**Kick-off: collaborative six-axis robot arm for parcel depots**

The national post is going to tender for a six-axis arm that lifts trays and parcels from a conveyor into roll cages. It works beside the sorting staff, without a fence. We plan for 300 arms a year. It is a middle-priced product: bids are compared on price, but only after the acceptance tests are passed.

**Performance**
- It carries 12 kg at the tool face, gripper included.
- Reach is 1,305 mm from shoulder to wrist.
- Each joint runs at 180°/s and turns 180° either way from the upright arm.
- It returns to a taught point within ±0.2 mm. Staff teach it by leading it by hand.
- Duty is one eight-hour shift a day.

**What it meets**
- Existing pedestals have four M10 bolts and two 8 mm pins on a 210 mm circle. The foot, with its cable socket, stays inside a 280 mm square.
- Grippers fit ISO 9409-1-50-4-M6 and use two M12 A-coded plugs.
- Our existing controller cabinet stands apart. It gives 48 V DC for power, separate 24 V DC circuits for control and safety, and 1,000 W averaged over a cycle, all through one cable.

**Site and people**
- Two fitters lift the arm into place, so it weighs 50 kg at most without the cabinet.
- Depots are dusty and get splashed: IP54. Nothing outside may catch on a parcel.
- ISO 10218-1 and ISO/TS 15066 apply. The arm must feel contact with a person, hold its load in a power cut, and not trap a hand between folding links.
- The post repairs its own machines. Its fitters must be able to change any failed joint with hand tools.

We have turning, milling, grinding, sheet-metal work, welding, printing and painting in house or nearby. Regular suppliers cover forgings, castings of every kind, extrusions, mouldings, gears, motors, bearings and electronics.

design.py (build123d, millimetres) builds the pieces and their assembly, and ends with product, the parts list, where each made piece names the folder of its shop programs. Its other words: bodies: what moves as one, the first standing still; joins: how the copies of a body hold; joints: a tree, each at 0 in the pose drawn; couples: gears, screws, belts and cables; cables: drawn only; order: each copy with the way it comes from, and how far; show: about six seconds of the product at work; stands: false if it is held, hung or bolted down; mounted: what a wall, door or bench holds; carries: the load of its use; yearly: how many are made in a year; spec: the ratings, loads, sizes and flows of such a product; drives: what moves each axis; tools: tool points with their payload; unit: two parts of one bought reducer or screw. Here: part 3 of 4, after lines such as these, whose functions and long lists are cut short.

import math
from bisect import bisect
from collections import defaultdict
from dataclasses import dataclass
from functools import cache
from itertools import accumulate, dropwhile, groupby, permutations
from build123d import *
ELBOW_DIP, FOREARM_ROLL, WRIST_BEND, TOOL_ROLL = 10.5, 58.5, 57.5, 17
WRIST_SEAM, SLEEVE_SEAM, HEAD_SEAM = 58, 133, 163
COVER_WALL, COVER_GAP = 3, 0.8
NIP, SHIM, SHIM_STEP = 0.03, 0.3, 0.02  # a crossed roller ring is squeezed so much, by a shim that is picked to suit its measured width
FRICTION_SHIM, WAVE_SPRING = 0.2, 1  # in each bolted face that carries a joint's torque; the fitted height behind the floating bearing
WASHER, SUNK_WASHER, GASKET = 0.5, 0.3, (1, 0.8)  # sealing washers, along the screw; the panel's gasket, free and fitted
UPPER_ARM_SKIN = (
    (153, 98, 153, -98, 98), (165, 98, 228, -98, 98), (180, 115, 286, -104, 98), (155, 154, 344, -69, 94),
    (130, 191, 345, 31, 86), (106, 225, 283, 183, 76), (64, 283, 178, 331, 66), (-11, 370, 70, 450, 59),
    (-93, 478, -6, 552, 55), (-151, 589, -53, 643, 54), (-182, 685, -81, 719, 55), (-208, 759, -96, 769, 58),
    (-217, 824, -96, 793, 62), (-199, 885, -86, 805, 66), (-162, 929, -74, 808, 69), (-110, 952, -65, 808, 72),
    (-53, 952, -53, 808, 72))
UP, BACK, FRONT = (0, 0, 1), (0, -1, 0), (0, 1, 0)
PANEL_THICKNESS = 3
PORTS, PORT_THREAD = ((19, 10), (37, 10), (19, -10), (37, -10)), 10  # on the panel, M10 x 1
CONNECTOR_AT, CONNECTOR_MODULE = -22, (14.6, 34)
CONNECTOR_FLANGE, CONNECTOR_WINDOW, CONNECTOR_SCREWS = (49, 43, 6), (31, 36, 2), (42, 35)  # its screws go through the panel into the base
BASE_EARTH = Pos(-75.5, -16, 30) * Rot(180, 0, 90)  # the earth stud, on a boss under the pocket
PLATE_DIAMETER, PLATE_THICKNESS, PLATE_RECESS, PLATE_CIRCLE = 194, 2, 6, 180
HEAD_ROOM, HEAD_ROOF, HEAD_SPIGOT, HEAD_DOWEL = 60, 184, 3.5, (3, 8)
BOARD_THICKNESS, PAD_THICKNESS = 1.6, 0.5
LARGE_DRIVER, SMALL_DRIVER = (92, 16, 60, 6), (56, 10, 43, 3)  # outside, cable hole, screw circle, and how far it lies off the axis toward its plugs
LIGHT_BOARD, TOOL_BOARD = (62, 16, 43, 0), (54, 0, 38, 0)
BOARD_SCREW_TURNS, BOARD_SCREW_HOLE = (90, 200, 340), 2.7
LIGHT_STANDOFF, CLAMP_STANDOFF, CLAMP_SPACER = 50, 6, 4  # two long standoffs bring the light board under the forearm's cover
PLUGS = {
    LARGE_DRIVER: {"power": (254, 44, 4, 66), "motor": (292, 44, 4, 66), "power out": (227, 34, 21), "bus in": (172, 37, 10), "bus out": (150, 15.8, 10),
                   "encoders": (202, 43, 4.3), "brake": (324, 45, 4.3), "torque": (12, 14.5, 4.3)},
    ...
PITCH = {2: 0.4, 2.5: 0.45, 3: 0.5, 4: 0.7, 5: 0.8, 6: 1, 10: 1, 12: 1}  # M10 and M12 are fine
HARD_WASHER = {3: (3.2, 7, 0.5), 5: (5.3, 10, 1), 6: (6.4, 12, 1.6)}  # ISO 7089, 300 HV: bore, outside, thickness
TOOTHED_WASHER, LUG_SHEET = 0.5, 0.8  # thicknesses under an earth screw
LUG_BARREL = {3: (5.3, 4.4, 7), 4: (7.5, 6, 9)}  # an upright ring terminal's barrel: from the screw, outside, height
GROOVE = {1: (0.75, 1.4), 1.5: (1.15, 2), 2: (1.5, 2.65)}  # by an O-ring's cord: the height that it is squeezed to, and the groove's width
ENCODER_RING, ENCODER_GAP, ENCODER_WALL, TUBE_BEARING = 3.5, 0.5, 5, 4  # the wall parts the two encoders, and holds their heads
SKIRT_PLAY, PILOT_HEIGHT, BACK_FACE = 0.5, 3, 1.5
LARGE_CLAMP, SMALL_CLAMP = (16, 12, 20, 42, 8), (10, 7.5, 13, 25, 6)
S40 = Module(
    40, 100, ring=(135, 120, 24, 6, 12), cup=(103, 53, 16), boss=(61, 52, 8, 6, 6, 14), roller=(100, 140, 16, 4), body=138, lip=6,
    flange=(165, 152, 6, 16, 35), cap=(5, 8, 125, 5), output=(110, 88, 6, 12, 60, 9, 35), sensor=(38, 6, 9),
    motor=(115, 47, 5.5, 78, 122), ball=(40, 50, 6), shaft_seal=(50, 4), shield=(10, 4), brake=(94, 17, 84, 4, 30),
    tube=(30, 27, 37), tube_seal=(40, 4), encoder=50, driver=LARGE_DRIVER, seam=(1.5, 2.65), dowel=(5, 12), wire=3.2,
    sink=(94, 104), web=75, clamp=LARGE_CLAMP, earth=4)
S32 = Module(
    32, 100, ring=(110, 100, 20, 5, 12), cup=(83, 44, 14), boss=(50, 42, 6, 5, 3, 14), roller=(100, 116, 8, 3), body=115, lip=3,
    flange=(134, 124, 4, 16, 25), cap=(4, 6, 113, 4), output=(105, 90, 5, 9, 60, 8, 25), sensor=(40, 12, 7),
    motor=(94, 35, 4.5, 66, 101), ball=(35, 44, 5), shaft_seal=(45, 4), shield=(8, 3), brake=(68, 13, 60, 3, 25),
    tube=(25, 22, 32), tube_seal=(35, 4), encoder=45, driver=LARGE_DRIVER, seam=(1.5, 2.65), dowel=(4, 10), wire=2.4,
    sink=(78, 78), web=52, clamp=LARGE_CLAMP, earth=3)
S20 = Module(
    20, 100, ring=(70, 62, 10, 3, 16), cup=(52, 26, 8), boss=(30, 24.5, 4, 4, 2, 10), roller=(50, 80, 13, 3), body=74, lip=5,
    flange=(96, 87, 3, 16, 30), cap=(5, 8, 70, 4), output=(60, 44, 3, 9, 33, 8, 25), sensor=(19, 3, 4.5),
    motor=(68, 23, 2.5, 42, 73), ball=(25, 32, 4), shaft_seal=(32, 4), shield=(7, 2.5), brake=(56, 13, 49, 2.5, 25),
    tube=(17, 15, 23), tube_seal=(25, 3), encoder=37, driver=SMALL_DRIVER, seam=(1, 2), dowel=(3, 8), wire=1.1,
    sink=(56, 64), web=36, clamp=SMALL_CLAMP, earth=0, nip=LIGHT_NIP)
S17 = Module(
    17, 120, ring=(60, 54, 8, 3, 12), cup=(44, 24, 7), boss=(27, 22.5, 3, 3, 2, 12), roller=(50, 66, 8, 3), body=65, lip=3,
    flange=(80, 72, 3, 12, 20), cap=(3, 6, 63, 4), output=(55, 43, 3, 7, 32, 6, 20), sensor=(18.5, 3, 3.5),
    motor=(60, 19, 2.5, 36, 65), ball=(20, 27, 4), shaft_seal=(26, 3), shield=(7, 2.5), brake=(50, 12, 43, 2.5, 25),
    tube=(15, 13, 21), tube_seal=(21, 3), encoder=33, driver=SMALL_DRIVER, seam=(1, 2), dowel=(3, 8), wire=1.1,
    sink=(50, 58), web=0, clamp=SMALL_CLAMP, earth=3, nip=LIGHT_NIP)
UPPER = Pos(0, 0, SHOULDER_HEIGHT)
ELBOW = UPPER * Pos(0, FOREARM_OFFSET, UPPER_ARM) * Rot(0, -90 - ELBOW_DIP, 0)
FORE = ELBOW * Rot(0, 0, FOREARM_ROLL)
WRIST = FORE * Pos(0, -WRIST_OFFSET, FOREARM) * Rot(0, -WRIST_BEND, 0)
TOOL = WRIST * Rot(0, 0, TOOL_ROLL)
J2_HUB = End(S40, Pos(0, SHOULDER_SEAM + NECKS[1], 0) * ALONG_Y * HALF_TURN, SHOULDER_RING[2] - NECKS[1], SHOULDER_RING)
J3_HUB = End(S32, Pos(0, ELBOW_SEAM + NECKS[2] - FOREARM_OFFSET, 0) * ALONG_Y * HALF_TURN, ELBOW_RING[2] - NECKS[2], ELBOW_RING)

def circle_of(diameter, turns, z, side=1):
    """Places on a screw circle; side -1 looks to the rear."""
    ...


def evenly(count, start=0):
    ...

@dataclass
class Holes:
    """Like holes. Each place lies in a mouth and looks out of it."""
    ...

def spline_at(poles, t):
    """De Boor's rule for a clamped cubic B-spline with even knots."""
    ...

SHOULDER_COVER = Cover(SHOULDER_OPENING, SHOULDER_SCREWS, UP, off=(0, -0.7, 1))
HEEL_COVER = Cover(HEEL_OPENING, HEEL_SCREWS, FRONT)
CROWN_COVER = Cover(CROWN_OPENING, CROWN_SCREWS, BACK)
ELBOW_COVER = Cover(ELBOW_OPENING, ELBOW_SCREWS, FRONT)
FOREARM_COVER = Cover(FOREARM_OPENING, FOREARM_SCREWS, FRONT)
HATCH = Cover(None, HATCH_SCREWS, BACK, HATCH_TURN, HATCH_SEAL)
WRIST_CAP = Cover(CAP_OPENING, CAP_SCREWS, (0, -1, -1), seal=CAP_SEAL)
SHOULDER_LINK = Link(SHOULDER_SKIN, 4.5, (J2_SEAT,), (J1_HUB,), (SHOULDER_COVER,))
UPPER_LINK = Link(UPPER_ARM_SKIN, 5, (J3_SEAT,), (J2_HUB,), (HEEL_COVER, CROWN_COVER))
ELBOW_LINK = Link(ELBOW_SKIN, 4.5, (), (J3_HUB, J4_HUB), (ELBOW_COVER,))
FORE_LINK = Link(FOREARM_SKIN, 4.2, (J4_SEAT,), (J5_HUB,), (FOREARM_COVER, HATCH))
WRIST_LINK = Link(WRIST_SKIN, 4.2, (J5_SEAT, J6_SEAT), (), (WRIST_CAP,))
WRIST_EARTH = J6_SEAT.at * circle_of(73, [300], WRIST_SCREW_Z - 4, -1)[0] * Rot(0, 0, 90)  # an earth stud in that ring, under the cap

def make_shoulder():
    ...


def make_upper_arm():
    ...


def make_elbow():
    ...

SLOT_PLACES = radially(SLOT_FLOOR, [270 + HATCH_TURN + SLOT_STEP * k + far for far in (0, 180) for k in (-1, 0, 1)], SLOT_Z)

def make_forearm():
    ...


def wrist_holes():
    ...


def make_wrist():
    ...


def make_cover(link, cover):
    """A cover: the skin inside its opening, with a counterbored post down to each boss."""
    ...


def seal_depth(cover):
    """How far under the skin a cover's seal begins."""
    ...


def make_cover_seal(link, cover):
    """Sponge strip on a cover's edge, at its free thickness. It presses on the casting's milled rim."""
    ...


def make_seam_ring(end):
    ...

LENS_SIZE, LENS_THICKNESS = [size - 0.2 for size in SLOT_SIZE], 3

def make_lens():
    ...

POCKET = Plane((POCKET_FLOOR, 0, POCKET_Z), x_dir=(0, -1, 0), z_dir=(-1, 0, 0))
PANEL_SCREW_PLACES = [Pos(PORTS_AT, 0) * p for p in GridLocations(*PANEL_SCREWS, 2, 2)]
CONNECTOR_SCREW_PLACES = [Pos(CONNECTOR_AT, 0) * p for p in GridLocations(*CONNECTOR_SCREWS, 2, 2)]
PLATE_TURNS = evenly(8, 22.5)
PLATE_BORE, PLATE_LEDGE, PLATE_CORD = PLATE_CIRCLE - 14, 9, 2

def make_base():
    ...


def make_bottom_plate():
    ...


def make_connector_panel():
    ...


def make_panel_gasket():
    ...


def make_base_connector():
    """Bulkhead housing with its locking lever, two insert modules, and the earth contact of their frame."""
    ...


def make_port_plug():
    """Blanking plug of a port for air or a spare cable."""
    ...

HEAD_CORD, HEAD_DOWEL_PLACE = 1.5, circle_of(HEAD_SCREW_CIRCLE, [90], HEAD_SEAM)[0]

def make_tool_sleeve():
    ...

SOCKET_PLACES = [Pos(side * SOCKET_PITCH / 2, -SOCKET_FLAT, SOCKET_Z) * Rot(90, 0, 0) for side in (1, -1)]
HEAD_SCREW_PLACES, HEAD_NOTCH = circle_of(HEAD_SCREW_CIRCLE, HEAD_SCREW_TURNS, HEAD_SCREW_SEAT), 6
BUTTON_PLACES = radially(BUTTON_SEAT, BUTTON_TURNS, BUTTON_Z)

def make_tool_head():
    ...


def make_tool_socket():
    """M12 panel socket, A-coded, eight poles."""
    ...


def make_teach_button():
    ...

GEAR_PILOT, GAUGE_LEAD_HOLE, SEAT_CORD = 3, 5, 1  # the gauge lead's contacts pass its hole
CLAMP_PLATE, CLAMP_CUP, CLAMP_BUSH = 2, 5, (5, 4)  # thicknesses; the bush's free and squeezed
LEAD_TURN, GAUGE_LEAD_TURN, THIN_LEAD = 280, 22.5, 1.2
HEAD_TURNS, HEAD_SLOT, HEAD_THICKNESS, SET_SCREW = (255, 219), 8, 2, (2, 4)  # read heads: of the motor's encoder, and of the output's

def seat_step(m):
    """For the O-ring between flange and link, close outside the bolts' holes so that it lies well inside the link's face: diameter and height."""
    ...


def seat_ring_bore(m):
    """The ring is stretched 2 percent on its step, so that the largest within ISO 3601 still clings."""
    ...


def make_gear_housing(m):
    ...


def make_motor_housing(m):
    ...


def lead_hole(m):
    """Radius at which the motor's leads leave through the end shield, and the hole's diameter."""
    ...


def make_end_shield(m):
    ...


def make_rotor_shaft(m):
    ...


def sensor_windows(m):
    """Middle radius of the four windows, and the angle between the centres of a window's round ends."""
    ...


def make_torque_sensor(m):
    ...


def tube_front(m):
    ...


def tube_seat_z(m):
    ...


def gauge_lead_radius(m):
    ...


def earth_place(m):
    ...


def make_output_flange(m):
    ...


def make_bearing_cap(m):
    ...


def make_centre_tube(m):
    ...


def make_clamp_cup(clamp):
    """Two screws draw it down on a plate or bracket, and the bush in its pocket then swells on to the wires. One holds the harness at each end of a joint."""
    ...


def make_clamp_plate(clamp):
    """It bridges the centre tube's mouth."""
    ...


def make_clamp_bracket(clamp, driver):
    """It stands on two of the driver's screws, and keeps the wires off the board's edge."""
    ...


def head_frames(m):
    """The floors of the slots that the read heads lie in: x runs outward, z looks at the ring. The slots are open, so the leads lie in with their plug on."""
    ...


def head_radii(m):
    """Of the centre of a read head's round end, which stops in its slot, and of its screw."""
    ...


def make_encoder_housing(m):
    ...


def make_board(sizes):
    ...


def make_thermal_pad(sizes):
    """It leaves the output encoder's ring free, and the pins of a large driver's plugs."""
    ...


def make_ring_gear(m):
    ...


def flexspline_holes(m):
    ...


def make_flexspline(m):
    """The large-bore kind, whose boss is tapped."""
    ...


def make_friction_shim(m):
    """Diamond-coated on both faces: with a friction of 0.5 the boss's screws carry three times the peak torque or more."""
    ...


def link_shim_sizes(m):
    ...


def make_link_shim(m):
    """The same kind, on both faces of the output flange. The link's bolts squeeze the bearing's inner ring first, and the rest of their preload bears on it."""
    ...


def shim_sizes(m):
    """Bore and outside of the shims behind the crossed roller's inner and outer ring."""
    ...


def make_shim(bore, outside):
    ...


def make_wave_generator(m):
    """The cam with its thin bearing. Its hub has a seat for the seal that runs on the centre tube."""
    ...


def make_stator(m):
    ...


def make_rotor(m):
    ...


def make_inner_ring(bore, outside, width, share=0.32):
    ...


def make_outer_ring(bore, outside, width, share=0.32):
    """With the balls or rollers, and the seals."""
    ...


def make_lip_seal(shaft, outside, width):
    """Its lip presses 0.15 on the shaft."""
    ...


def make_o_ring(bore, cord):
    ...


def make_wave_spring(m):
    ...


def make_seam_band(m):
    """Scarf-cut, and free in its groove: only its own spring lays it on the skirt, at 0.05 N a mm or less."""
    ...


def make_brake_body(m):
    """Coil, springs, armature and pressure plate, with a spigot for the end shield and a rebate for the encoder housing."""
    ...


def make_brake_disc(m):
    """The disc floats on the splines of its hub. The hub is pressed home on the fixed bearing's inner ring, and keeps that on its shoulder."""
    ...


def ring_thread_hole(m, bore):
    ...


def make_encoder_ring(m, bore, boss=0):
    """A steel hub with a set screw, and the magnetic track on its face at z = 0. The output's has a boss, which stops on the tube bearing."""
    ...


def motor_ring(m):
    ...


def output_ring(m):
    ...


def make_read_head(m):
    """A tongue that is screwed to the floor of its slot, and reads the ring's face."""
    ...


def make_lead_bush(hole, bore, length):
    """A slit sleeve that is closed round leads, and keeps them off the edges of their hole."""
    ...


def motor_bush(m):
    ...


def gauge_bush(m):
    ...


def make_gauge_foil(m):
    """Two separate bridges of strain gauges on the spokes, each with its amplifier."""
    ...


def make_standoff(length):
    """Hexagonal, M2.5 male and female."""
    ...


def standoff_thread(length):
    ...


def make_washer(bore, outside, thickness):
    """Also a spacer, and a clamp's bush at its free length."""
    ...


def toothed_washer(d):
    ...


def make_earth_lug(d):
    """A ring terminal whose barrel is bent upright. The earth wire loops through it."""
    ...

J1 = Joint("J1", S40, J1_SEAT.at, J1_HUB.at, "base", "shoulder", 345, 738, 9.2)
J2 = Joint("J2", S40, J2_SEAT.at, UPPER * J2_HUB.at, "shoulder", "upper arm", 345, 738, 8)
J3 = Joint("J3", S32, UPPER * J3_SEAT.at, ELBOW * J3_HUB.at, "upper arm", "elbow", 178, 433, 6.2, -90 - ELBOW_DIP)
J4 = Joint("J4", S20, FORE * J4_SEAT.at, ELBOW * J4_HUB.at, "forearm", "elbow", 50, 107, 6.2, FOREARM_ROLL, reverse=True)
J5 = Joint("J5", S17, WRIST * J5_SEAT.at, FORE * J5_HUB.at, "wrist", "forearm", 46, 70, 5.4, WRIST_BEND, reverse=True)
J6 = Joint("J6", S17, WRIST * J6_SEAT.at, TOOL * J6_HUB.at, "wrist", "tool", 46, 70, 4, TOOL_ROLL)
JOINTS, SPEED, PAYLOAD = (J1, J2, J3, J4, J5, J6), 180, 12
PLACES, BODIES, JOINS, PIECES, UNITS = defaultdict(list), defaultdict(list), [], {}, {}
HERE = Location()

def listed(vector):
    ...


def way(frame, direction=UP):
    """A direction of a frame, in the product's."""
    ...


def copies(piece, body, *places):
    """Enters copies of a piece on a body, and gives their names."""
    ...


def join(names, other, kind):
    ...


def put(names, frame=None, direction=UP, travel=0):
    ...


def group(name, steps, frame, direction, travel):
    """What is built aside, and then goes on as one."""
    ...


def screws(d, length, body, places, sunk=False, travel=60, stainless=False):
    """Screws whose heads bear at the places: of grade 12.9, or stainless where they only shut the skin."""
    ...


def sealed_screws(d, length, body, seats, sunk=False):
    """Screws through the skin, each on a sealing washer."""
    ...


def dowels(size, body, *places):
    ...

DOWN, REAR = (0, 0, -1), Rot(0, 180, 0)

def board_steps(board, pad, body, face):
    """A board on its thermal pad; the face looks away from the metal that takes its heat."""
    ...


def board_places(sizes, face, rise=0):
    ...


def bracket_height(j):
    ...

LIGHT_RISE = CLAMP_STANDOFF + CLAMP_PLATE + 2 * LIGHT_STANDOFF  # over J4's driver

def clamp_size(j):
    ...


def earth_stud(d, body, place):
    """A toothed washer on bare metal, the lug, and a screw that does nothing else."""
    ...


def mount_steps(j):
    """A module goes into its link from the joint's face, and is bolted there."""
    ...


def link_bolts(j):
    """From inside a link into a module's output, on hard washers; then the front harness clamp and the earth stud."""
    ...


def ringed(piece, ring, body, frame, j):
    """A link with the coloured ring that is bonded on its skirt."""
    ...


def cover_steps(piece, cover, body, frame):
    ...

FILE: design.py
def base_steps():
    base, pocket = copies("Base", "base", HERE), POCKET.location * Pos(0, 0, GASKET[1])
    front = pocket * Pos(0, 0, PANEL_THICKNESS)
    panel = [put(copies("Connector panel", "base", pocket)), put(copies("Port plug", "base", *(front * Pos(*port) for port in PORTS)), pocket, UP, 10)]
    under = PLATE_RECESS - PLATE_THICKNESS
    return [put(base), put(copies("Panel gasket", "base", POCKET.location), pocket, UP, 50), *group("panel", panel, pocket, UP, 50),
            *screws(2.5, 8, "base", [front * p for p in PANEL_SCREW_PLACES], sunk=True, stainless=True),
            put(copies("Base connector", "base", front * Pos(CONNECTOR_AT, 0)), pocket, UP, 50),
            *screws(3, 16, "base", [front * Pos(0, 0, CONNECTOR_FLANGE[2]) * p for p in CONNECTOR_SCREW_PLACES], stainless=True),
            *earth_stud(4, "base", BASE_EARTH), *mount_steps(J1),
            put(copies("Plate O-ring", "base", Pos(0, 0, PLATE_RECESS + GROOVE[PLATE_CORD][0] / 2)), HERE, DOWN, 10),
            put(copies("Bottom plate", "base", Pos(0, 0, under)), HERE, DOWN, 10),
            *screws(3, 6, "base", circle_of(PLATE_CIRCLE, PLATE_TURNS, under, -1), stainless=True)]


def forearm_steps():
    forearm, places = copies("Forearm", "forearm", FORE), [FORE * p * Pos(0, 0, -LENS_THICKNESS) for p in SLOT_PLACES]
    lenses = copies("Lens", "forearm", *places)
    join(lenses, forearm, "glue")
    steps = [put(forearm), *(put([lens], place, UP, 12) for lens, place in zip(lenses, places)), *mount_steps(J4)]
    return [*group("forearm", steps, FORE, UP, 40), *link_bolts(J4)]


def wrist_steps():
    steps = [put(copies("Wrist", "wrist", WRIST)), *earth_stud(3, "wrist", WRIST * WRIST_EARTH), *mount_steps(J5), *mount_steps(J6),
             *sealed_screws(3, 20, "wrist", [WRIST * p for p in wrist_holes()[0].places], sunk=True)]
    return [*group("wrist", steps, WRIST, BACK, 40), *link_bolts(J5)]


TOOL_BOARD_FACE = TOOL * Pos(0, 0, HEAD_ROOF) * REAR


def tool_steps():
    head = [put(copies("Tool head", "tool", TOOL)), *board_steps("Tool board", "Tool thermal pad", "tool", TOOL_BOARD_FACE),
            *screws(2.5, 6, "tool", board_places(TOOL_BOARD, TOOL_BOARD_FACE)),
            put(copies("Tool socket", "tool", *(TOOL * p for p in SOCKET_PLACES)), TOOL, BACK, 15),
            *(put(copies("Teach button", "tool", TOOL * p), TOOL * p, UP, 15) for p in BUTTON_PLACES)]
    sleeve, dowel = copies("Tool sleeve", "tool", TOOL), dowels(HEAD_DOWEL, "tool", TOOL * HEAD_DOWEL_PLACE * Pos(0, 0, -HEAD_DOWEL[1] / 2))
    join(dowel, sleeve, "press")
    return [*group("tool sleeve", [put(sleeve), put(dowel, TOOL, UP, 10)], TOOL, UP, 35), *link_bolts(J6),
            put(copies("Head O-ring", "tool", TOOL * Pos(0, 0, HEAD_SEAM + GROOVE[HEAD_CORD][0] / 2)), TOOL, UP, 10),
            *group("tool head", head, TOOL, UP, 20), *screws(3, 12, "tool", [TOOL * p for p in HEAD_SCREW_PLACES])]


ORDER = [
    *base_steps(),
    put(copies("Shoulder", "shoulder", HERE), HERE, UP, 80), *link_bolts(J1), *mount_steps(J2),
    *ringed("Upper arm", "Shoulder ring", "upper arm", UPPER, J2), *link_bolts(J2), *mount_steps(J3),
    *ringed("Elbow", "Elbow ring", "elbow", ELBOW, J3), *link_bolts(J3),
    *forearm_steps(), *wrist_steps(), *tool_steps(),
    *cover_steps("Shoulder cover", SHOULDER_COVER, "shoulder", HERE),
    *cover_steps("Heel cover", HEEL_COVER, "upper arm", UPPER),
    *cover_steps("Crown cover", CROWN_COVER, "upper arm", UPPER),
    *cover_steps("Elbow cover", ELBOW_COVER, "elbow", ELBOW),
    *cover_steps("Hatch", HATCH, "forearm", FORE),
    *cover_steps("Forearm cover", FOREARM_COVER, "forearm", FORE),
    *cover_steps("Wrist cap", WRIST_CAP, "wrist", WRIST)]


# ================================================================ what each piece is
WHITE, MINT = "#e4e5e6 paint", "#86bdb0 paint"
CASTING, BAR, STEEL = "aluminium A356", "aluminium 6061-T6", "alloy steel 42CrMo4"
STEEL_DENSITY = 0.0078


def made(piece, material, finish):
    PIECES[piece] = {"folder": piece.lower().replace(" ", "_"), "material": material, "finish": finish}


def bought(piece, name, grams, material="steel", finish="steel", **more):
    PIECES[piece] = {"bought": name, "grams": grams, "material": material, "finish": finish, **more}


def ring_grams(bore, outside, thickness):
    return round(math.pi / 4 * (outside ** 2 - bore ** 2) * thickness * STEEL_DENSITY, 1)


def threads(holes, male=False):
    return [{"male": male, "d": holes.d, "pitch": PITCH[holes.d], "from": listed(place.position), "to": listed((place * Pos(0, 0, -holes.depth)).position)}
            for place in holes.places]


def bought_bearing(piece, kind, sizes, grams):
    for ring, share in (("inner", 0.35), ("outer", 0.65)):
        bought(f"{piece} {ring} ring", "{} {} x {} x {}".format(kind, *sizes), round(share * grams), "bearing steel 100Cr6")


for name in ("Base", "Shoulder", "Upper arm", "Elbow", "Forearm", "Wrist"):
    made(name, CASTING, WHITE)
for name, cover in (("Shoulder cover", SHOULDER_COVER), ("Heel cover", HEEL_COVER), ("Crown cover", CROWN_COVER), ("Elbow cover", ELBOW_COVER),
                    ("Hatch", HATCH), ("Forearm cover", FOREARM_COVER), ("Wrist cap", WRIST_CAP)):
    made(name, "PC-ABS", MINT if cover is WRIST_CAP else WHITE)
    bought(f"{name} seal", f"self-adhesive silicone sponge strip {COVER_WALL - seal_depth(cover):.1f} x {sum(cover.seal):g}, cut for the {name.lower()}", 1, "foam", "grey rubber")
for name in ("Shoulder ring", "Elbow ring"):
    made(name, BAR, MINT)
for name in ("Large driver board", "Small driver board", "Light board", "Tool board"):
    made(name, "FR4", "green plastic")
for name in ("Large thermal pad", "Small thermal pad", "Tool thermal pad"):
    made(name, "silicone", "grey rubber")
for name in ("Large", "Small"):
    made(f"{name} clamp cup", BAR, "aluminium")
    made(f"{name} clamp plate", BAR, "aluminium")
    made(f"{name} clamp bracket", "stainless steel 304", "stainless steel")
made("Panel gasket", "silicone", "grey rubber")
made("Bottom plate", BAR, "aluminium")
made("Connector panel", BAR, "aluminium")
made("Lens", "acrylic", "#b9cdf0 plastic")
made("Tool sleeve", BAR, WHITE)
made("Tool head", BAR, "aluminium")
bought("Plate O-ring", f"O-ring {PLATE_BORE + 1} x {PLATE_CORD}", 2, "rubber NBR", "black rubber")
bought("Head O-ring", f"O-ring {HEAD_ROOM} x {HEAD_CORD}", 0.4, "rubber NBR", "black rubber")
# Connector, plugs, sockets and buttons are sold with a seal under their flange, which isn't drawn
bought("Base connector", "two-module bulkhead connector with locking lever: 6 x 40 A, 8 x 10 A and earth", 110, "zinc", "zinc steel")
bought("Port plug", "blanking plug M10 x 1", 2, "PA6", "black plastic", threads=threads(Holes([HERE], PORT_THREAD, 6), male=True))
bought("Tool socket", "M12 panel socket, A-coded, 8 poles, 30 V 2 A", 14, "brass", "nickel", threads=threads(Holes([HERE], 12, 9), male=True))
bought("Teach button", "sealed push button M5, 24 V 0.1 A", 3, "brass", "nickel", threads=threads(Holes([HERE], 5, 10), male=True))
for length in (LIGHT_STANDOFF, CLAMP_STANDOFF, CLAMP_STANDOFF + CLAMP_PLATE):
    bought("Standoff" if length == LIGHT_STANDOFF else f"Standoff {length}", f"standoff M2.5 x {length}, male and female", round(0.11 * length + 0.2, 1), "brass", "brass",
           threads=threads(Holes([HERE], 2.5, 6), male=True) + threads(standoff_thread(length)))
SPACER = (BOARD_SCREW_HOLE, 5, CLAMP_SPACER)
bought("Spacer", "round spacer {} x {} x {}".format(*SPACER), 0.5, "brass", "brass")
for d in LUG_BARREL:
    bought(f"Earth lug M{d}", f"crimp ring terminal M{d}, bent upright", round(0.7 * d - 1.3, 1), "copper", "nickel")
    bought(f"Toothed washer M{d}", f"serrated lock washer DIN 6798 A for M{d}", ring_grams(*toothed_washer(d)), "spring steel")


def bush_sizes(j):
    return j.bundle, j.module.clamp[0], CLAMP_BUSH[0]


for j in JOINTS:
    bought(f"{clamp_size(j)} clamp bush {j.bundle:g}", "slit silicone gland bush {:g} x {} x {}".format(*bush_sizes(j)), round(j.module.clamp[0] ** 2 / 300, 1), "silicone", "black rubber")

# By size: watts and N m of the motor, grams of its stator and rotor, N m and grams of the brake, grams of the gear, the crossed roller, a rotor and a tube bearing.
# The motors give their torque up to the joint's full speed, and 2.5 times as much for a moment; the gears pass on 80 percent of it.
# Size 17 gives 0.48 x 120 x 0.8 = 46 N m, under its gear's limit of 51 for the average torque: J5 can hold 12 kg level, 150 mm past the tool face.
# That gear's life of 10000 h is rated at a mean of 31 N m, which is 12 kg held level 45 mm past the face.
# The brakes of J2 and J3 hold 1.4 times what gravity asks or more, and slip before a stop puts more than its gear's 70 N m on J5.
CATALOGUE = {S40: (1400, 4.4, 1200, 600, 5, 680, 1700, 830, 23, 8), S32: (700, 2.25, 580, 350, 1.8, 260, 890, 160, 15, 7),
             S20: (200, 0.64, 248, 82, 0.8, 150, 280, 270, 7, 5), S17: (180, 0.48, 165, 55, 0.6, 110, 150, 80, 6, 4)}
for m, (watts, torque, stator, rotor, holding, brake, gear, roller, ball, small) in CATALOGUE.items():
    n = m.size
    for name in ("Gear housing", "Motor housing", "End shield", "Bearing cap", "Encoder housing"):
        made(f"{name} {n}", BAR, "aluminium")
    for name in ("Rotor shaft", "Torque sensor", "Output flange", "Centre tube"):
        made(f"{name} {n}", STEEL, "steel")
    kit, unit = f"frameless motor {m.motor[0]} x {m.motor[1]}, 48 V {watts} W, {torque} N m", f"strain wave gear set, size {n}, {m.ratio}:1"
    bought(f"Stator {n}", kit, stator, finish="copper")
    bought(f"Rotor {n}", kit, rotor, finish="blackened steel")
    bought(f"Ring gear {n}", unit, round(0.52 * gear))
    bought(f"Flexspline {n}", unit, round(0.14 * gear), threads=threads(flexspline_holes(m)))
    bought(f"Wave generator {n}", unit, round(0.34 * gear))
    for name, share in (("Brake", 0.88), ("Brake disc", 0.12)):
        bought(f"{name} {n}", f"spring-applied brake {m.brake[0]}, 24 V {holding} N m", round(share * brake), finish="blackened steel")
    bought_bearing(f"Crossed roller {n}", "crossed roller bearing", m.roller[:3], roller)
    bought_bearing(f"Rotor bearing {n}", "sealed thin ball bearing", m.ball, ball)
    bought_bearing(f"Tube bearing {n}", "sealed thin ball bearing", (m.tube[0], m.tube[2], TUBE_BEARING), small)
    bought(f"Shaft seal {n}", "lip seal {} x {} x {}".format(m.ball[0], *m.shaft_seal), 2, "rubber NBR", "black rubber")
    bought(f"Output seal {n}", "lip seal {} x {} x {}".format(m.output[0], *m.cap[2:]), round(n / 3), "rubber NBR", "black rubber")
    bought(f"Tube seal {n}", "lip seal {} x {} x {}".format(m.tube[0], *m.tube_seal), 1.5, "rubber NBR", "black rubber")
    bought(f"Seam band {n}", f"PTFE band {m.seam[1] - 0.15:g} x {m.seam[0]}, scarf-cut for a bore of {m.flange[0] + SKIRT_PLAY:g}", round(n / 12), "PTFE", "white plastic", flexible=True)
    bought(f"Friction shim {n}", f"diamond-coated friction shim for a flexspline of size {n}", ring_grams(m.tube[0] + 1, m.boss[0], FRICTION_SHIM))
    bought(f"Link shim {n}", "diamond-coated friction shim {:g} x {:g} x {}".format(*link_shim_sizes(m), FRICTION_SHIM), ring_grams(*link_shim_sizes(m), FRICTION_SHIM))
    for name, (bore, outside), step in zip(("Inner", "Outer"), shim_sizes(m), (m.nip[1], SHIM_STEP)):
        bought(f"{name} shim {n}", f"shim ring {bore:g} x {outside:g} x {SHIM}, from a set in steps of {step}", ring_grams(bore, outside, SHIM))
    bought(f"Seat O-ring {n}", f"O-ring {seat_ring_bore(m)} x {SEAT_CORD}", 0.3, "rubber NBR", "black rubber")
    for name, (hole, bore, _) in (("Motor", motor_bush(m)), ("Gauge", gauge_bush(m))):
        bought(f"{name} lead bush {n}", f"slit silicone cable bush {hole} x {bore:g}", 0.1, "silicone", "black rubber")
    bought(f"Wave spring {n}", f"wave spring for a bearing of {m.ball[1]}, free height 2", n / 40, "spring steel")
    for name, (_, bore, *_) in (("Motor", motor_ring(m)), ("Output", output_ring(m))):
        bought(f"{name} encoder ring {n}", f"magnetic encoder ring {bore:.0f} x {m.encoder}", ring_grams(bore, m.encoder, ENCODER_RING), finish="blackened steel",
               threads=threads(ring_thread_hole(m, bore)))
    bought(f"Read head {n}", f"absolute encoder read head for a ring of {m.encoder}, 20 bit, 3.3 V", n / 60, "FR4", "green plastic")
    bought(f"Gauge foil {n}", f"two strain gauge bridges on foil with their amplifiers, size {n}, 3.3 V", n / 100, "polyimide", "#c87820 plastic")


# ================================================================ cables
# A way is a list of corners, each a body and a place. The wires are single, finely stranded and in PTFE, so that they bear twisting.
POWER, BUS = ("red", "black"), ("orange", "yellow", "blue", "violet", "white")
MAIN_WIRE, WRIST_WIRE, BRANCH_WIRE, BUS_WIRE, FINE_WIRE, HEAD_WIRE = 3.4, 2.2, 1.3, 1.3, 0.9, 0.7  # 4, 1.5, 0.5, 0.34, 0.14 and 0.08 mm2
EARTH = ("#9acd32",)  # green and yellow
HUB_Z, TOOL_BOARD_Z = S20.board_z - LIGHT_RISE - BOARD_THICKNESS, HEAD_ROOF - PAD_THICKNESS - BOARD_THICKNESS
HEADER = 10  # how far the larger headers reach; the wires run straight on to them through their plugs, whose housings aren't drawn
LEAD_BEND = 4  # of the thin leads
# How the wires are packed in each joint's clamps: radius, and an angle for each.
ELBOW_LANES = {"wrist": (1.3, (240, 0)), "earth": (1.3, (120,)), "bus": (2.45, (77, 163, 197, 283, 317)), "torque": (2.45, (43,))}
LANES = {
    J1: {"J2": (2.9, (198, 270)), "J3": (2.9, (342, 54)), "earth": (2.9, (126,)), "bus": (3.95, evenly(5, 18)), "torque": (0, (0,))},
    J2: {"J3": (2, (240, 0)), "earth": (2, (120,)), "bus": (3.3, (72, 168, 192, 288, 312)), "torque": (3.3, (48,))},
    J3: ELBOW_LANES,
    J4: ELBOW_LANES,
    J5: {"J5": (1.5, (178, 230)), "J6": (1.5, (281, 333)), "tool": (1.5, (24, 76)), "earth": (1.5, (127,)), "bus": (2.25, (50, 101, 153, 204, 256)), "torque": (0, (0,))},
    J6: {"tool": (0.95, (215, 305)), "earth": (0.95, (125,)), "bus": (1.55, (80, 170, 260)), "torque": (0.95, (35,))}}
# Between the clamps they lie loose, in a corkscrew that is 1.4 percent or more longer than the way; a full swing takes up 0.25 percent at most.
SLACK_TURNS, SLACK_STEPS = 1.5, 12

def rounded(corners):
    """Body, place and direction at both ends of each bend; the bends are as wide as the straights between the corners allow."""
    places = [at for _, at in corners]
    runs = [b - a for a, b in zip(places, places[1:])]
    slopes = [0, *(math.tan(math.radians(a.get_angle(b)) / 2) for a, b in zip(runs, runs[1:])), 0]
    radii = [run.length / max(slopes[k] + slopes[k + 1], 1e-9) for k, run in enumerate(runs)]
    points = [(*corners[0], runs[0].normalized())]
    for k, (body, at) in enumerate(corners[1:-1], 1):
        reach = slopes[k] * min(radii[k - 1:k + 1]) * (slopes[k] > 1e-3)
        for side, run in ((-1, runs[k - 1].normalized()), (1, runs[k].normalized())):
            if (at + run * side * reach - points[-1][1]).length > 1:
                points.append((body, at + run * side * reach, run))
    return [point for point in points if (point[1] - places[-1]).length > 1] + [(*corners[-1], runs[-1].normalized())]


def bundled(d, count, corners):
    """The points of wires that lie together round one way, and lie flat in its first bend."""
    points, strands = rounded(corners), [[] for _ in range(count)]
    spread, before = 0.51 * d / math.sin(math.pi / count) if count > 1 else 0, points[0][2]
    side = next((before.cross(direction) for *_, direction in points if before.get_angle(direction) > 1), Plane((0, 0, 0), z_dir=before).x_dir)
    for body, at, direction in points:
        side -= (before + direction) * side.dot(direction) / (1 + before.dot(direction))
        side, before = side.normalized(), direction
        for strand, turn in zip(strands, evenly(count)):
            strand.append((body, at + side.rotate(Axis((0, 0, 0), direction), turn) * spread, direction))
    return strands


def wires(d, colours, *way_):
    """Wires along a way of corners and of lanes. Where the two meet, each wire bends into the nearest that is free."""
    strands = None
    for in_bore, run in groupby(way_, key=lambda item: isinstance(item, list)):
        free = list(next(run)) if in_bore else bundled(d, len(colours), list(run))
        if strands is None:
            strands = free
            continue
        gap = lambda strand, onward: (strand[-1][1] - onward[0][1]).length
        if gap(strands[0], free[0]) > gap(strands[0], free[0][::-1]):
            free = [[(body, at, -direction) for body, at, direction in lane[::-1]] for lane in free]
        best = min(permutations(free), key=lambda order: sum(gap(*pair) ** 2 for pair in zip(strands, order)))
        for strand, onward in zip(strands, best):
            mouth = onward[0][1] if in_bore else strand[-1][1]
            beyond = lambda point: (point[1] - mouth).length > 3 * d + 2
            strand[:] = [*list(dropwhile(lambda point: not beyond(point), strand[::-1]))[::-1], *onward] if in_bore else [*strand, *dropwhile(lambda point: not beyond(point), onward)]
    return [{"d": d, "finish": f"{colour} plastic", "through": [[body, listed(at), listed(direction)] for body, at, direction in strand]} for colour, strand in zip(colours, strands)]


def corner(body, frame, *at):
    return body, (frame * Pos(*at)).position


def polar(body, frame, turn, r, z):
    return corner(body, frame * Rot(0, 0, turn), r, 0, z)


def behind(j, turn, r, height):
    """A corner so high over the parts' side of a driver."""
    return polar(j.stator, j.at, turn, r, j.module.board_z - height)


def plug(body, frame, z, sizes, name, last):
    """The last corner of a way, the plug's back and its header, on a board whose parts look down from z. That corner has a height, or before a flat plug a radius."""
    turn, r, height, *mouth = PLUGS[sizes][name]
    ends = [(radius, height) for radius in (last, *mouth, min(*mouth, r + HEADER))] if mouth else [(r, level) for level in (last, height, min(height, HEADER))]
    return [polar(body, frame, turn, radius, z - level) for radius, level in dict.fromkeys(ends)]


def driver_plug(j, name, last):
    return plug(j.stator, j.at, j.module.board_z, j.module.driver, name, last)


def hub_plug(name, last):
    return plug(J4.stator, J4.at, HUB_Z, LIGHT_BOARD, name, last)


def tool_plug(name, z):
    return plug("tool", TOOL, TOOL_BOARD_Z, TOOL_BOARD, name, TOOL_BOARD_Z - z)


def clamp_tops(j):
    """How high the rear clamp stands over the driver, and the z at which the front one ends."""
    return bracket_height(j) + CLAMP_PLATE + CLAMP_CUP, tube_front(j.module) + CLAMP_PLATE + CLAMP_CUP


def lane(j, r, turn):
    """A wire's points from the rear clamp, by the corkscrew in the centre tube, through the front one."""
    m, (rear, front), own = j.module, clamp_tops(j), Vector(r, 0, 0).rotate(Axis.Z, turn)
    sway, length = (m.tube[1] - j.bundle) / 2 - 0.5, tube_front(m) - m.rear_z
    coil = lambda t: Vector(sway * math.sin(math.pi * t) ** 2, 0, m.rear_z + length * t).rotate(Axis.Z, 360 * SLACK_TURNS * t)
    points = [(j.stator, Vector(0, 0, m.board_z - rear), UP),
              *((j.output if k else j.stator, coil(t), coil(t + 1e-4) - coil(t - 1e-4)) for k in range(SLACK_STEPS + 1) for t in [k / SLACK_STEPS]),
              (j.output, Vector(0, 0, front), UP)]
    return [(body, (j.at * Pos(own + at)).position, Vector(way(j.at, direction))) for body, at, direction in points]


def bore(j, name, height, ahead):
    """The lanes of some wires through a joint, from a corner so high over its rear clamp to one so far ahead of its front one."""
    (r, turns), (rear, front) = LANES[j][name], clamp_tops(j)
    x, y, _ = sum((Vector(r, 0, 0).rotate(Axis.Z, turn) for turn in turns), Vector()) / len(turns)
    return [*(corner(j.stator, j.at, x, y, j.module.board_z - level) for level in (rear + height, rear)), [lane(j, r, turn) for turn in turns],
            *(corner(j.output, j.at, x, y, z) for z in (front, front + ahead))]


def spine(x, *steps):
    """Corners along the middle of the upper arm."""
    return [corner("upper arm", UPPER, x, (row[0] + row[2]) / 2, (row[1] + row[3]) / 2) for row in (spline_at(UPPER_ARM_SKIN, t) for t in steps)]


def module_leads(j):
    """Motor, brake, both read heads and the torque sensor, each to its plug on the driver."""
    m, large = j.module, j.module.driver == LARGE_DRIVER
    on, plugs = lambda *at: polar(j.stator, j.at, *at), PLUGS[m.driver]
    over, r = plugs["brake"][2] + LEAD_BEND, lead_hole(m)[0]
    loop = ([on(LEAD_TURN, r, m.brake_z - 13), on(plugs["motor"][0], 80, m.brake_z - 13), *driver_plug(j, "motor", 80)] if large else
            [behind(j, LEAD_TURN, r, 21.5), *driver_plug(j, "motor", 21.5)])
    leads = wires(m.wire, ("brown", "black", "grey"), on(LEAD_TURN, r, m.shield_z + 0.5), on(LEAD_TURN, r, m.brake_z), *loop)
    side, edge, turn = max(m.sink[1] / 2, m.driver[0] / 2 + m.driver[3]) + 1.5, plugs["encoders"][0], plugs["brake"][0]
    beside = LEAD_TURN + math.degrees(2.7 / r) * (1 if large else -1)  # the brake's lead leaves by the same slot
    onward = ([on(beside, r + 11, m.brake_z - 4), on((beside + turn) / 2, side + 7, m.encoder_z - 6), behind(j, turn, side + 1, -3), behind(j, turn, side + 1, over)] if large else
              [on(beside, r + 2, m.brake_z - 4), behind(j, beside, 28, over), behind(j, 283, 18, over)])
    ways = [[on(beside, m.brake[0] / 2, m.brake_z - 4), *onward, *driver_plug(j, "brake", over)]]
    for turn, frame in zip(HEAD_TURNS, head_frames(m)):
        z = (frame * Pos(0, 0, HEAD_THICKNESS / 2)).position.Z
        round_it = [on((turn + edge) / 2, side + 2, z - 1)] * (turn - edge > 20)
        ways.append([on(turn, head_radii(m)[1] + HEAD_SLOT / 2, z), *[on(turn, m.sink[0] / 2, z)] * large, on(turn, side + 1, z), *round_it, behind(j, edge, side + 1, over),
                     *driver_plug(j, "encoders", over)])
    out, r = lambda *at: polar(j.output, j.out, GAUGE_LEAD_TURN, *at), gauge_lead_radius(m)
    foil, top = m.web_z + 1, clamp_tops(j)[1] + LEAD_BEND
    ways.append([out(sensor_windows(m)[0], foil), out(r, foil), out(r, tube_seat_z(m)), out(r, tube_front(m)), out(r, top),
                 *bore(j, "torque", LEAD_BEND, LEAD_BEND)[::-1], *driver_plug(j, "torque", clamp_tops(j)[0] + LEAD_BEND)])
    return leads + [lead for way_ in ways for lead in wires(THIN_LEAD, ("grey",), *way_)]


def from_connector(across, up, out, height):
    """From the back of the base connector's insert, and down to a height behind J1's driver."""
    back = POCKET.location * Pos(CONNECTOR_AT + across, up, GASKET[1])
    x, y, _ = (back * Pos(0, 0, -out)).position
    return [corner("base", back, 0, 0, 0), corner("base", back, 0, 0, -out), corner("base", J1.at, x, y, S40.board_z - height)]


def up_the_forearm(x, y):
    return [corner("forearm", FORE, x, y, 376)]


def over_hub(turn, height):
    """A corner in line with the light board's hole."""
    return polar(J4.stator, J4.at, turn, 5.5, HUB_Z - height)


def to_hub(name, height):
    """From ahead of J4's output to a height over the light board."""
    return bore(J4, name, S20.board_z - HUB_Z - clamp_tops(J4)[0] + height, 38)[::-1]


def service_loop(name, r, z):
    """Three quarters of a turn in the tool head, which let it be plugged before it is put on."""
    turn = PLUGS[TOOL_BOARD][name][0]
    return [polar("tool", TOOL, turn + 90, 19, 173), *(polar("tool", TOOL, turn + a, r + 2, z) for a in (160, 225, 295)), *tool_plug(name, z)]


def power_harness():
    """48 V and its return, to each driver on a pair of its own; and the tool's 24 V."""
    small_power = PLUGS[SMALL_DRIVER]["power"][0]
    return [
        *wires(MAIN_WIRE, POWER, *from_connector(4, 0, 15, 4), behind(J1, 222, 88, 4), *driver_plug(J1, "power", 88)),
        *wires(MAIN_WIRE, POWER, *from_connector(-3, 0, 15, 22.5), *bore(J1, "J2", 12, 14), *driver_plug(J2, "power", 88)),
        *wires(MAIN_WIRE, POWER, *from_connector(-10, 0, 15, 23), behind(J1, 80, 36, 23), *bore(J1, "J3", 12, 16), behind(J2, 270, 84, 28), *bore(J2, "J3", 17, 33),
               *spine(3.5, 0.2, 0.3, 0.4, 0.5, 0.6, 0.68), *driver_plug(J3, "power", 88)),
        *wires(WRIST_WIRE, POWER, *driver_plug(J3, "power out", 28.5)[::-1], *bore(J3, "wrist", 16, 28), *to_hub("wrist", 30), *hub_plug("power", 30)),
        *wires(BRANCH_WIRE, POWER, *hub_plug("J4", 22.2)[::-1], over_hub(300, 22.2), over_hub(300, -60), behind(J4, small_power, 38, 25), *driver_plug(J4, "power", 38)),
        *wires(BRANCH_WIRE, POWER, *hub_plug("J5", 27)[::-1], *up_the_forearm(-4, 14), *bore(J5, "J5", 5, 15)[::-1], behind(J5, small_power, 37, 13), *driver_plug(J5, "power", 37)),
        *wires(BRANCH_WIRE, POWER, *hub_plug("J6", 27)[::-1], *up_the_forearm(4, 12), *bore(J5, "J6", 5, 12)[::-1], behind(J5, 255, 40, 20), *driver_plug(J6, "power", 37)),
        *wires(BUS_WIRE, ("orange", "black"), *hub_plug("tool", 22)[::-1], *up_the_forearm(-1, 17), *bore(J5, "tool", 7, 18)[::-1], behind(J5, 264, 28, 18),
               *bore(J6, "tool", 6, 6), *service_loop("power", 26, HEAD_SEAM + 5))]


def bus_harness():
    """Eight sections of 24 V, STO, brakes' supply and CAN pair, each from a board's outgoing plug to the next one's incoming plug. J4 hangs on the light board."""
    onward, arriving = lambda j, height: driver_plug(j, "bus out", height)[::-1], lambda j: [behind(j, 240, 72, 16), behind(j, 205, 50, 17), *driver_plug(j, "bus in", 17)]
    return [
        *wires(BUS_WIRE, BUS, *from_connector(11, 6, 11, 17), *driver_plug(J1, "bus in", 17)),
        *wires(BUS_WIRE, BUS, *onward(J1, 17), *bore(J1, "bus", 8, 10), *arriving(J2)),
        *wires(BUS_WIRE, BUS, *onward(J2, 19), *bore(J2, "bus", 8, 33), *spine(-3.5, 0.2, 0.3, 0.4, 0.5, 0.6, 0.68), *arriving(J3)),
        *wires(BUS_WIRE, BUS, *onward(J3, 19), *bore(J3, "bus", 8, 28), *to_hub("bus", 18), *hub_plug("bus in", 18)),
        *wires(FINE_WIRE, (*BUS, "green"), *hub_plug("J4 bus", 13)[::-1], over_hub(132, 13), over_hub(132, -60), *driver_plug(J4, "bus in", 25)),
        *wires(FINE_WIRE, BUS, *hub_plug("bus out", 22)[::-1], *up_the_forearm(0, 9), *bore(J5, "bus", 4.5, 9)[::-1], *driver_plug(J5, "bus in", 15.5)),
        *wires(FINE_WIRE, BUS, *onward(J5, 14), behind(J5, 285, 10, 19), behind(J5, 262, 36, 22), *driver_plug(J6, "bus in", 15.5)),
        *wires(FINE_WIRE, (BUS[0], *BUS[3:]), *onward(J6, 16), *bore(J6, "bus", 5, 5), *service_loop("bus in", 22, HEAD_SEAM + 6))]


def earth_harness():
    """From the connector's earth contact to the base, and from stud to stud across every joint. The elbow has both J3's output and J4's."""
    def lug(body, stud, d, side, height):
        """Into a lug's barrel, from a height over it."""
        at, barrel, top = LUG_BARREL[d]
        return [corner(body, stud, at, side * barrel / 4, TOOTHED_WASHER + top + level) for level in (height, 0)]

    output = lambda j, side, height: lug(j.output, j.out * earth_place(j.module), j.module.earth, side, height)
    base, wrist = lambda *way_: lug("base", BASE_EARTH, 4, *way_), lambda *way_: lug("wrist", WRIST * WRIST_EARTH, 3, *way_)
    return [
        *wires(MAIN_WIRE, EARTH, *from_connector(10, -8, 11, 23), *base(1, 10.5)),
        *wires(MAIN_WIRE, EARTH, *base(-1, 10.5)[::-1], *bore(J1, "earth", 12, 13), *output(J1, -1, 10.5)),
        *wires(MAIN_WIRE, EARTH, *output(J1, 1, 18)[::-1], behind(J2, 262, 70, 34), *bore(J2, "earth", 23, 13), *output(J2, -1, 10.5)),
        *wires(WRIST_WIRE, EARTH, *output(J2, 1, 30)[::-1], *spine(-8, 0.2, 0.3, 0.4, 0.5, 0.6, 0.68), behind(J3, 262, 70, 24), *bore(J3, "earth", 13, 8), *output(J3, -1, 7.5)),
        *wires(WRIST_WIRE, EARTH, *output(J3, 1, 25)[::-1], *to_hub("earth", 18), *up_the_forearm(-9, 12), *output(J5, -1, 18)),
        *wires(BRANCH_WIRE, EARTH, *output(J5, 1, 4.5)[::-1], *bore(J5, "earth", 6, 5)[::-1], behind(J5, 282, 38, 15), *wrist(1, 20)),
        *wires(BRANCH_WIRE, EARTH, *wrist(-1, 43)[::-1], *bore(J6, "earth", 10, 5), *output(J6, -1, 4.5))]


def tool_leads():
    """From the backs of both sockets, with two cores each for 24 V and 0 V, and of both buttons. The second button has its 0 V by a link from the first one's tag."""
    supply = ("orange", "orange", "black", "black")
    back = lambda place, depth, aside=0: [corner("tool", TOOL * place, aside, 0, -depth - run) for run in (0, 4)]
    ends = zip(SOCKET_PLACES + BUTTON_PLACES, (9, 9, 10, 10), ("right socket", "left socket", "buttons", "buttons"), (supply + ("grey",) * 2, supply + ("grey",) * 6, ("grey", "black"), ("grey",)))
    first, second = (back(place, 10, 2 * HEAD_WIRE) for place in BUTTON_PLACES)
    return [*(lead for place, depth, name, cores in ends for lead in wires(HEAD_WIRE, cores, *back(place, depth), *tool_plug(name, place.position.Z))),
            *wires(HEAD_WIRE, ("black",), *first, *second[::-1])]


def hinge(name, on, moves, j, sense=1, **more):
    return {"name": name, "type": "hinge", "on": on, "moves": moves, "at": listed(j.at.position), "axis": way(j.at, (0, 0, sense)), **more}


def reach_down(shoulder, elbow):
    return {"J2": shoulder, "J3": elbow, "J5": 90 - ELBOW_DIP - WRIST_BEND + shoulder + elbow}


if __name__ == "__main__":
    assembly = Compound(children=[
        *[place * make_base() for place in PLACES["Base"]],  # Base
        *[place * make_connector_panel() for place in PLACES["Connector panel"]],  # Connector panel
        *[place * make_base_connector() for place in PLACES["Base connector"]],  # Base connector
        *[place * make_port_plug() for place in PLACES["Port plug"]],  # Port plug
        *[place * make_panel_gasket() for place in PLACES["Panel gasket"]],  # Panel gasket
        *[place * make_thermal_pad(LARGE_DRIVER) for place in PLACES["Large thermal pad"]],  # Large thermal pad
        *[place * make_board(LARGE_DRIVER) for place in PLACES["Large driver board"]],  # Large driver board
        *[place * make_o_ring(PLATE_BORE + 1, PLATE_CORD) for place in PLACES["Plate O-ring"]],  # Plate O-ring
        *[place * make_bottom_plate() for place in PLACES["Bottom plate"]],  # Bottom plate
        *[place * make_shoulder() for place in PLACES["Shoulder"]],  # Shoulder
        *[place * make_upper_arm() for place in PLACES["Upper arm"]],  # Upper arm
        *[place * make_seam_ring(J2_HUB) for place in PLACES["Shoulder ring"]],  # Shoulder ring
        *[place * make_elbow() for place in PLACES["Elbow"]],  # Elbow
        *[place * make_seam_ring(J3_HUB) for place in PLACES["Elbow ring"]],  # Elbow ring
        *[place * make_forearm() for place in PLACES["Forearm"]],  # Forearm
        *[place * make_lens() for place in PLACES["Lens"]],  # Lens
        *[place * make_thermal_pad(SMALL_DRIVER) for place in PLACES["Small thermal pad"]],  # Small thermal pad
        *[place * make_board(SMALL_DRIVER) for place in PLACES["Small driver board"]],  # Small driver board
        *[place * make_standoff(LIGHT_STANDOFF) for place in PLACES["Standoff"]],  # Standoff
        *[place * make_standoff(CLAMP_STANDOFF) for place in PLACES["Standoff 6"]],  # Standoff 6
        *[place * make_standoff(CLAMP_STANDOFF + CLAMP_PLATE) for place in PLACES["Standoff 8"]],  # Standoff 8
        *[place * make_washer(*SPACER) for place in PLACES["Spacer"]],  # Spacer
        *[place * make_board(LIGHT_BOARD) for place in PLACES["Light board"]],  # Light board
        *[place * make_wrist() for place in PLACES["Wrist"]],  # Wrist
        *[place * make_tool_head() for place in PLACES["Tool head"]],  # Tool head
        *[place * make_thermal_pad(TOOL_BOARD) for place in PLACES["Tool thermal pad"]],  # Tool thermal pad
        *[place * make_board(TOOL_BOARD) for place in PLACES["Tool board"]],  # Tool board
        *[place * make_tool_socket() for place in PLACES["Tool socket"]],  # Tool socket
        *[place * make_teach_button() for place in PLACES["Teach button"]],  # Teach button
        *[place * make_tool_sleeve() for place in PLACES["Tool sleeve"]],  # Tool sleeve
        *[place * make_o_ring(HEAD_ROOM, HEAD_CORD) for place in PLACES["Head O-ring"]],  # Head O-ring
        *[place * make_cover(SHOULDER_LINK, SHOULDER_COVER) for place in PLACES["Shoulder cover"]],  # Shoulder cover
        *[place * make_cover_seal(SHOULDER_LINK, SHOULDER_COVER) for place in PLACES["Shoulder cover seal"]],  # Shoulder cover seal
        *[place * make_cover(UPPER_LINK, HEEL_COVER) for place in PLACES["Heel cover"]],  # Heel cover
        *[place * make_cover_seal(UPPER_LINK, HEEL_COVER) for place in PLACES["Heel cover seal"]],  # Heel cover seal
        *[place * make_cover(UPPER_LINK, CROWN_COVER) for place in PLACES["Crown cover"]],  # Crown cover
        *[place * make_cover_seal(UPPER_LINK, CROWN_COVER) for place in PLACES["Crown cover seal"]],  # Crown cover seal
        *[place * make_cover(ELBOW_LINK, ELBOW_COVER) for place in PLACES["Elbow cover"]],  # Elbow cover
        *[place * make_cover_seal(ELBOW_LINK, ELBOW_COVER) for place in PLACES["Elbow cover seal"]],  # Elbow cover seal
        *[place * make_cover(FORE_LINK, HATCH) for place in PLACES["Hatch"]],  # Hatch
        *[place * make_cover_seal(FORE_LINK, HATCH) for place in PLACES["Hatch seal"]],  # Hatch seal
        *[place * make_cover(FORE_LINK, FOREARM_COVER) for place in PLACES["Forearm cover"]],  # Forearm cover
        *[place * make_cover_seal(FORE_LINK, FOREARM_COVER) for place in PLACES["Forearm cover seal"]],  # Forearm cover seal
        *[place * make_cover(WRIST_LINK, WRIST_CAP) for place in PLACES["Wrist cap"]],  # Wrist cap
        *[place * make_cover_seal(WRIST_LINK, WRIST_CAP) for place in PLACES["Wrist cap seal"]],  # Wrist cap seal
        *[place * make_clamp_cup(LARGE_CLAMP) for place in PLACES["Large clamp cup"]],  # Large clamp cup
        *[place * make_clamp_plate(LARGE_CLAMP) for place in PLACES["Large clamp plate"]],  # Large clamp plate
        *[place * make_clamp_bracket(LARGE_CLAMP, LARGE_DRIVER) for place in PLACES["Large clamp bracket"]],  # Large clamp bracket
        *[place * make_clamp_cup(SMALL_CLAMP) for place in PLACES["Small clamp cup"]],  # Small clamp cup
        *[place * make_clamp_plate(SMALL_CLAMP) for place in PLACES["Small clamp plate"]],  # Small clamp plate
        *[place * make_clamp_bracket(SMALL_CLAMP, SMALL_DRIVER) for place in PLACES["Small clamp bracket"]],  # Small clamp bracket
        *[place * make_washer(*bush_sizes(J1)) for place in PLACES["Large clamp bush 9.2"]],  # Large clamp bush 9.2
        *[place * make_washer(*bush_sizes(J2)) for place in PLACES["Large clamp bush 8"]],  # Large clamp bush 8
        *[place * make_washer(*bush_sizes(J3)) for place in PLACES["Large clamp bush 6.2"]],  # Large clamp bush 6.2
        *[place * make_washer(*bush_sizes(J4)) for place in PLACES["Small clamp bush 6.2"]],  # Small clamp bush 6.2
        *[place * make_washer(*bush_sizes(J5)) for place in PLACES["Small clamp bush 5.4"]],  # Small clamp bush 5.4
        *[place * make_washer(*bush_sizes(J6)) for place in PLACES["Small clamp bush 4"]],  # Small clamp bush 4
        *[place * make_earth_lug(3) for place in PLACES["Earth lug M3"]],  # Earth lug M3
        *[place * make_washer(*toothed_washer(3)) for place in PLACES["Toothed washer M3"]],  # Toothed washer M3
        *[place * make_earth_lug(4) for place in PLACES["Earth lug M4"]],  # Earth lug M4
        *[place * make_washer(*toothed_washer(4)) for place in PLACES["Toothed washer M4"]],  # Toothed washer M4
        *[place * make_washer(*HARD_WASHER[3]) for place in PLACES["Hard washer M3"]],  # Hard washer M3
        *[place * make_washer(*HARD_WASHER[5]) for place in PLACES["Hard washer M5"]],  # Hard washer M5
        *[place * make_washer(*HARD_WASHER[6]) for place in PLACES["Hard washer M6"]],  # Hard washer M6
        *[place * make_rotor_shaft(S40) for place in PLACES["Rotor shaft 40"]],  # Rotor shaft 40
        *[place * make_rotor(S40) for place in PLACES["Rotor 40"]],  # Rotor 40
        *[place * make_inner_ring(*S40.ball) for place in PLACES["Rotor bearing 40 inner ring"]],  # Rotor bearing 40 inner ring
        *[place * make_outer_ring(*S40.ball) for place in PLACES["Rotor bearing 40 outer ring"]],  # Rotor bearing 40 outer ring
        *[place * make_motor_housing(S40) for place in PLACES["Motor housing 40"]],  # Motor housing 40
        *[place * make_stator(S40) for place in PLACES["Stator 40"]],  # Stator 40
        *[place * make_lip_seal(S40.ball[0], *S40.shaft_seal) for place in PLACES["Shaft seal 40"]],  # Shaft seal 40
        *[place * make_brake_disc(S40) for place in PLACES["Brake disc 40"]],  # Brake disc 40
        *[place * make_encoder_ring(*motor_ring(S40)) for place in PLACES["Motor encoder ring 40"]],  # Motor encoder ring 40
        *[place * make_end_shield(S40) for place in PLACES["End shield 40"]],  # End shield 40
        *[place * make_lead_bush(*motor_bush(S40)) for place in PLACES["Motor lead bush 40"]],  # Motor lead bush 40
        *[place * make_wave_generator(S40) for place in PLACES["Wave generator 40"]],  # Wave generator 40
        *[place * make_lip_seal(S40.tube[0], *S40.tube_seal) for place in PLACES["Tube seal 40"]],  # Tube seal 40
        *[place * make_flexspline(S40) for place in PLACES["Flexspline 40"]],  # Flexspline 40
        *[place * make_wave_spring(S40) for place in PLACES["Wave spring 40"]],  # Wave spring 40
        *[place * make_brake_body(S40) for place in PLACES["Brake 40"]],  # Brake 40
        *[place * make_ring_gear(S40) for place in PLACES["Ring gear 40"]],  # Ring gear 40
        *[place * make_gear_housing(S40) for place in PLACES["Gear housing 40"]],  # Gear housing 40
        *[place * make_friction_shim(S40) for place in PLACES["Friction shim 40"]],  # Friction shim 40
        *[place * make_link_shim(S40) for place in PLACES["Link shim 40"]],  # Link shim 40
        *[place * make_shim(*shim_sizes(S40)[0]) for place in PLACES["Inner shim 40"]],  # Inner shim 40
        *[place * make_shim(*shim_sizes(S40)[1]) for place in PLACES["Outer shim 40"]],  # Outer shim 40
        *[place * make_torque_sensor(S40) for place in PLACES["Torque sensor 40"]],  # Torque sensor 40
        *[place * make_gauge_foil(S40) for place in PLACES["Gauge foil 40"]],  # Gauge foil 40
        *[place * make_inner_ring(*S40.roller[:3], 0.5) for place in PLACES["Crossed roller 40 inner ring"]],  # Crossed roller 40 inner ring
        *[place * make_outer_ring(*S40.roller[:3], 0.5) for place in PLACES["Crossed roller 40 outer ring"]],  # Crossed roller 40 outer ring
        *[place * make_output_flange(S40) for place in PLACES["Output flange 40"]],  # Output flange 40
        *[place * make_centre_tube(S40) for place in PLACES["Centre tube 40"]],  # Centre tube 40
        *[place * make_lead_bush(*gauge_bush(S40)) for place in PLACES["Gauge lead bush 40"]],  # Gauge lead bush 40
        *[place * make_bearing_cap(S40) for place in PLACES["Bearing cap 40"]],  # Bearing cap 40
        *[place * make_lip_seal(S40.output[0], *S40.cap[2:]) for place in PLACES["Output seal 40"]],  # Output seal 40
        *[place * make_seam_band(S40) for place in PLACES["Seam band 40"]],  # Seam band 40

        *[place * make_o_ring(seat_step(S40)[0], SEAT_CORD) for place in PLACES["Seat O-ring 40"]],  # Seat O-ring 40
        *[place * make_encoder_ring(*output_ring(S40)) for place in PLACES["Output encoder ring 40"]],  # Output encoder ring 40
        *[place * make_encoder_housing(S40) for place in PLACES["Encoder housing 40"]],  # Encoder housing 40
        *[place * make_read_head(S40) for place in PLACES["Read head 40"]],  # Read head 40
        *[place * make_inner_ring(*S40.tube[::2], TUBE_BEARING) for place in PLACES["Tube bearing 40 inner ring"]],  # Tube bearing 40 inner ring
        *[place * make_outer_ring(*S40.tube[::2], TUBE_BEARING) for place in PLACES["Tube bearing 40 outer ring"]],  # Tube bearing 40 outer ring
        *[place * make_rotor_shaft(S32) for place in PLACES["Rotor shaft 32"]],  # Rotor shaft 32
        *[place * make_rotor(S32) for place in PLACES["Rotor 32"]],  # Rotor 32
        *[place * make_inner_ring(*S32.ball) for place in PLACES["Rotor bearing 32 inner ring"]],  # Rotor bearing 32 inner ring
        *[place * make_outer_ring(*S32.ball) for place in PLACES["Rotor bearing 32 outer ring"]],  # Rotor bearing 32 outer ring
        *[place * make_motor_housing(S32) for place in PLACES["Motor housing 32"]],  # Motor housing 32
        *[place * make_stator(S32) for place in PLACES["Stator 32"]],  # Stator 32
        *[place * make_lip_seal(S32.ball[0], *S32.shaft_seal) for place in PLACES["Shaft seal 32"]],  # Shaft seal 32
        *[place * make_brake_disc(S32) for place in PLACES["Brake disc 32"]],  # Brake disc 32
        *[place * make_encoder_ring(*motor_ring(S32)) for place in PLACES["Motor encoder ring 32"]],  # Motor encoder ring 32
        *[place * make_end_shield(S32) for place in PLACES["End shield 32"]],  # End shield 32
        *[place * make_lead_bush(*motor_bush(S32)) for place in PLACES["Motor lead bush 32"]],  # Motor lead bush 32
        *[place * make_wave_generator(S32) for place in PLACES["Wave generator 32"]],  # Wave generator 32
        *[place * make_lip_seal(S32.tube[0], *S32.tube_seal) for place in PLACES["Tube seal 32"]],  # Tube seal 32
        *[place * make_flexspline(S32) for place in PLACES["Flexspline 32"]],  # Flexspline 32
        *[place * make_wave_spring(S32) for place in PLACES["Wave spring 32"]],  # Wave spring 32
        *[place * make_brake_body(S32) for place in PLACES["Brake 32"]],  # Brake 32
        *[place * make_ring_gear(S32) for place in PLACES["Ring gear 32"]],  # Ring gear 32
        *[place * make_gear_housing(S32) for place in PLACES["Gear housing 32"]],  # Gear housing 32
        *[place * make_friction_shim(S32) for place in PLACES["Friction shim 32"]],  # Friction shim 32
        *[place * make_link_shim(S32) for place in PLACES["Link shim 32"]],  # Link shim 32
        *[place * make_shim(*shim_sizes(S32)[0]) for place in PLACES["Inner shim 32"]],  # Inner shim 32
        *[place * make_shim(*shim_sizes(S32)[1]) for place in PLACES["Outer shim 32"]],  # Outer shim 32
        *[place * make_torque_sensor(S32) for place in PLACES["Torque sensor 32"]],  # Torque sensor 32
        *[place * make_gauge_foil(S32) for place in PLACES["Gauge foil 32"]],  # Gauge foil 32
        *[place * make_inner_ring(*S32.roller[:3], 0.5) for place in PLACES["Crossed roller 32 inner ring"]],  # Crossed roller 32 inner ring
        *[place * make_outer_ring(*S32.roller[:3], 0.5) for place in PLACES["Crossed roller 32 outer ring"]],  # Crossed roller 32 outer ring
        *[place * make_output_flange(S32) for place in PLACES["Output flange 32"]],  # Output flange 32
        *[place * make_centre_tube(S32) for place in PLACES["Centre tube 32"]],  # Centre tube 32
        *[place * make_lead_bush(*gauge_bush(S32)) for place in PLACES["Gauge lead bush 32"]],  # Gauge lead bush 32
        *[place * make_bearing_cap(S32) for place in PLACES["Bearing cap 32"]],  # Bearing cap 32
        *[place * make_lip_seal(S32.output[0], *S32.cap[2:]) for place in PLACES["Output seal 32"]],  # Output seal 32
        *[place * make_seam_band(S32) for place in PLACES["Seam band 32"]],  # Seam band 32
        *[place * make_o_ring(seat_step(S32)[0], SEAT_CORD) for place in PLACES["Seat O-ring 32"]],  # Seat O-ring 32
        *[place * make_encoder_ring(*output_ring(S32)) for place in PLACES["Output encoder ring 32"]],  # Output encoder ring 32
        *[place * make_encoder_housing(S32) for place in PLACES["Encoder housing 32"]],  # Encoder housing 32
        *[place * make_read_head(S32) for place in PLACES["Read head 32"]],  # Read head 32
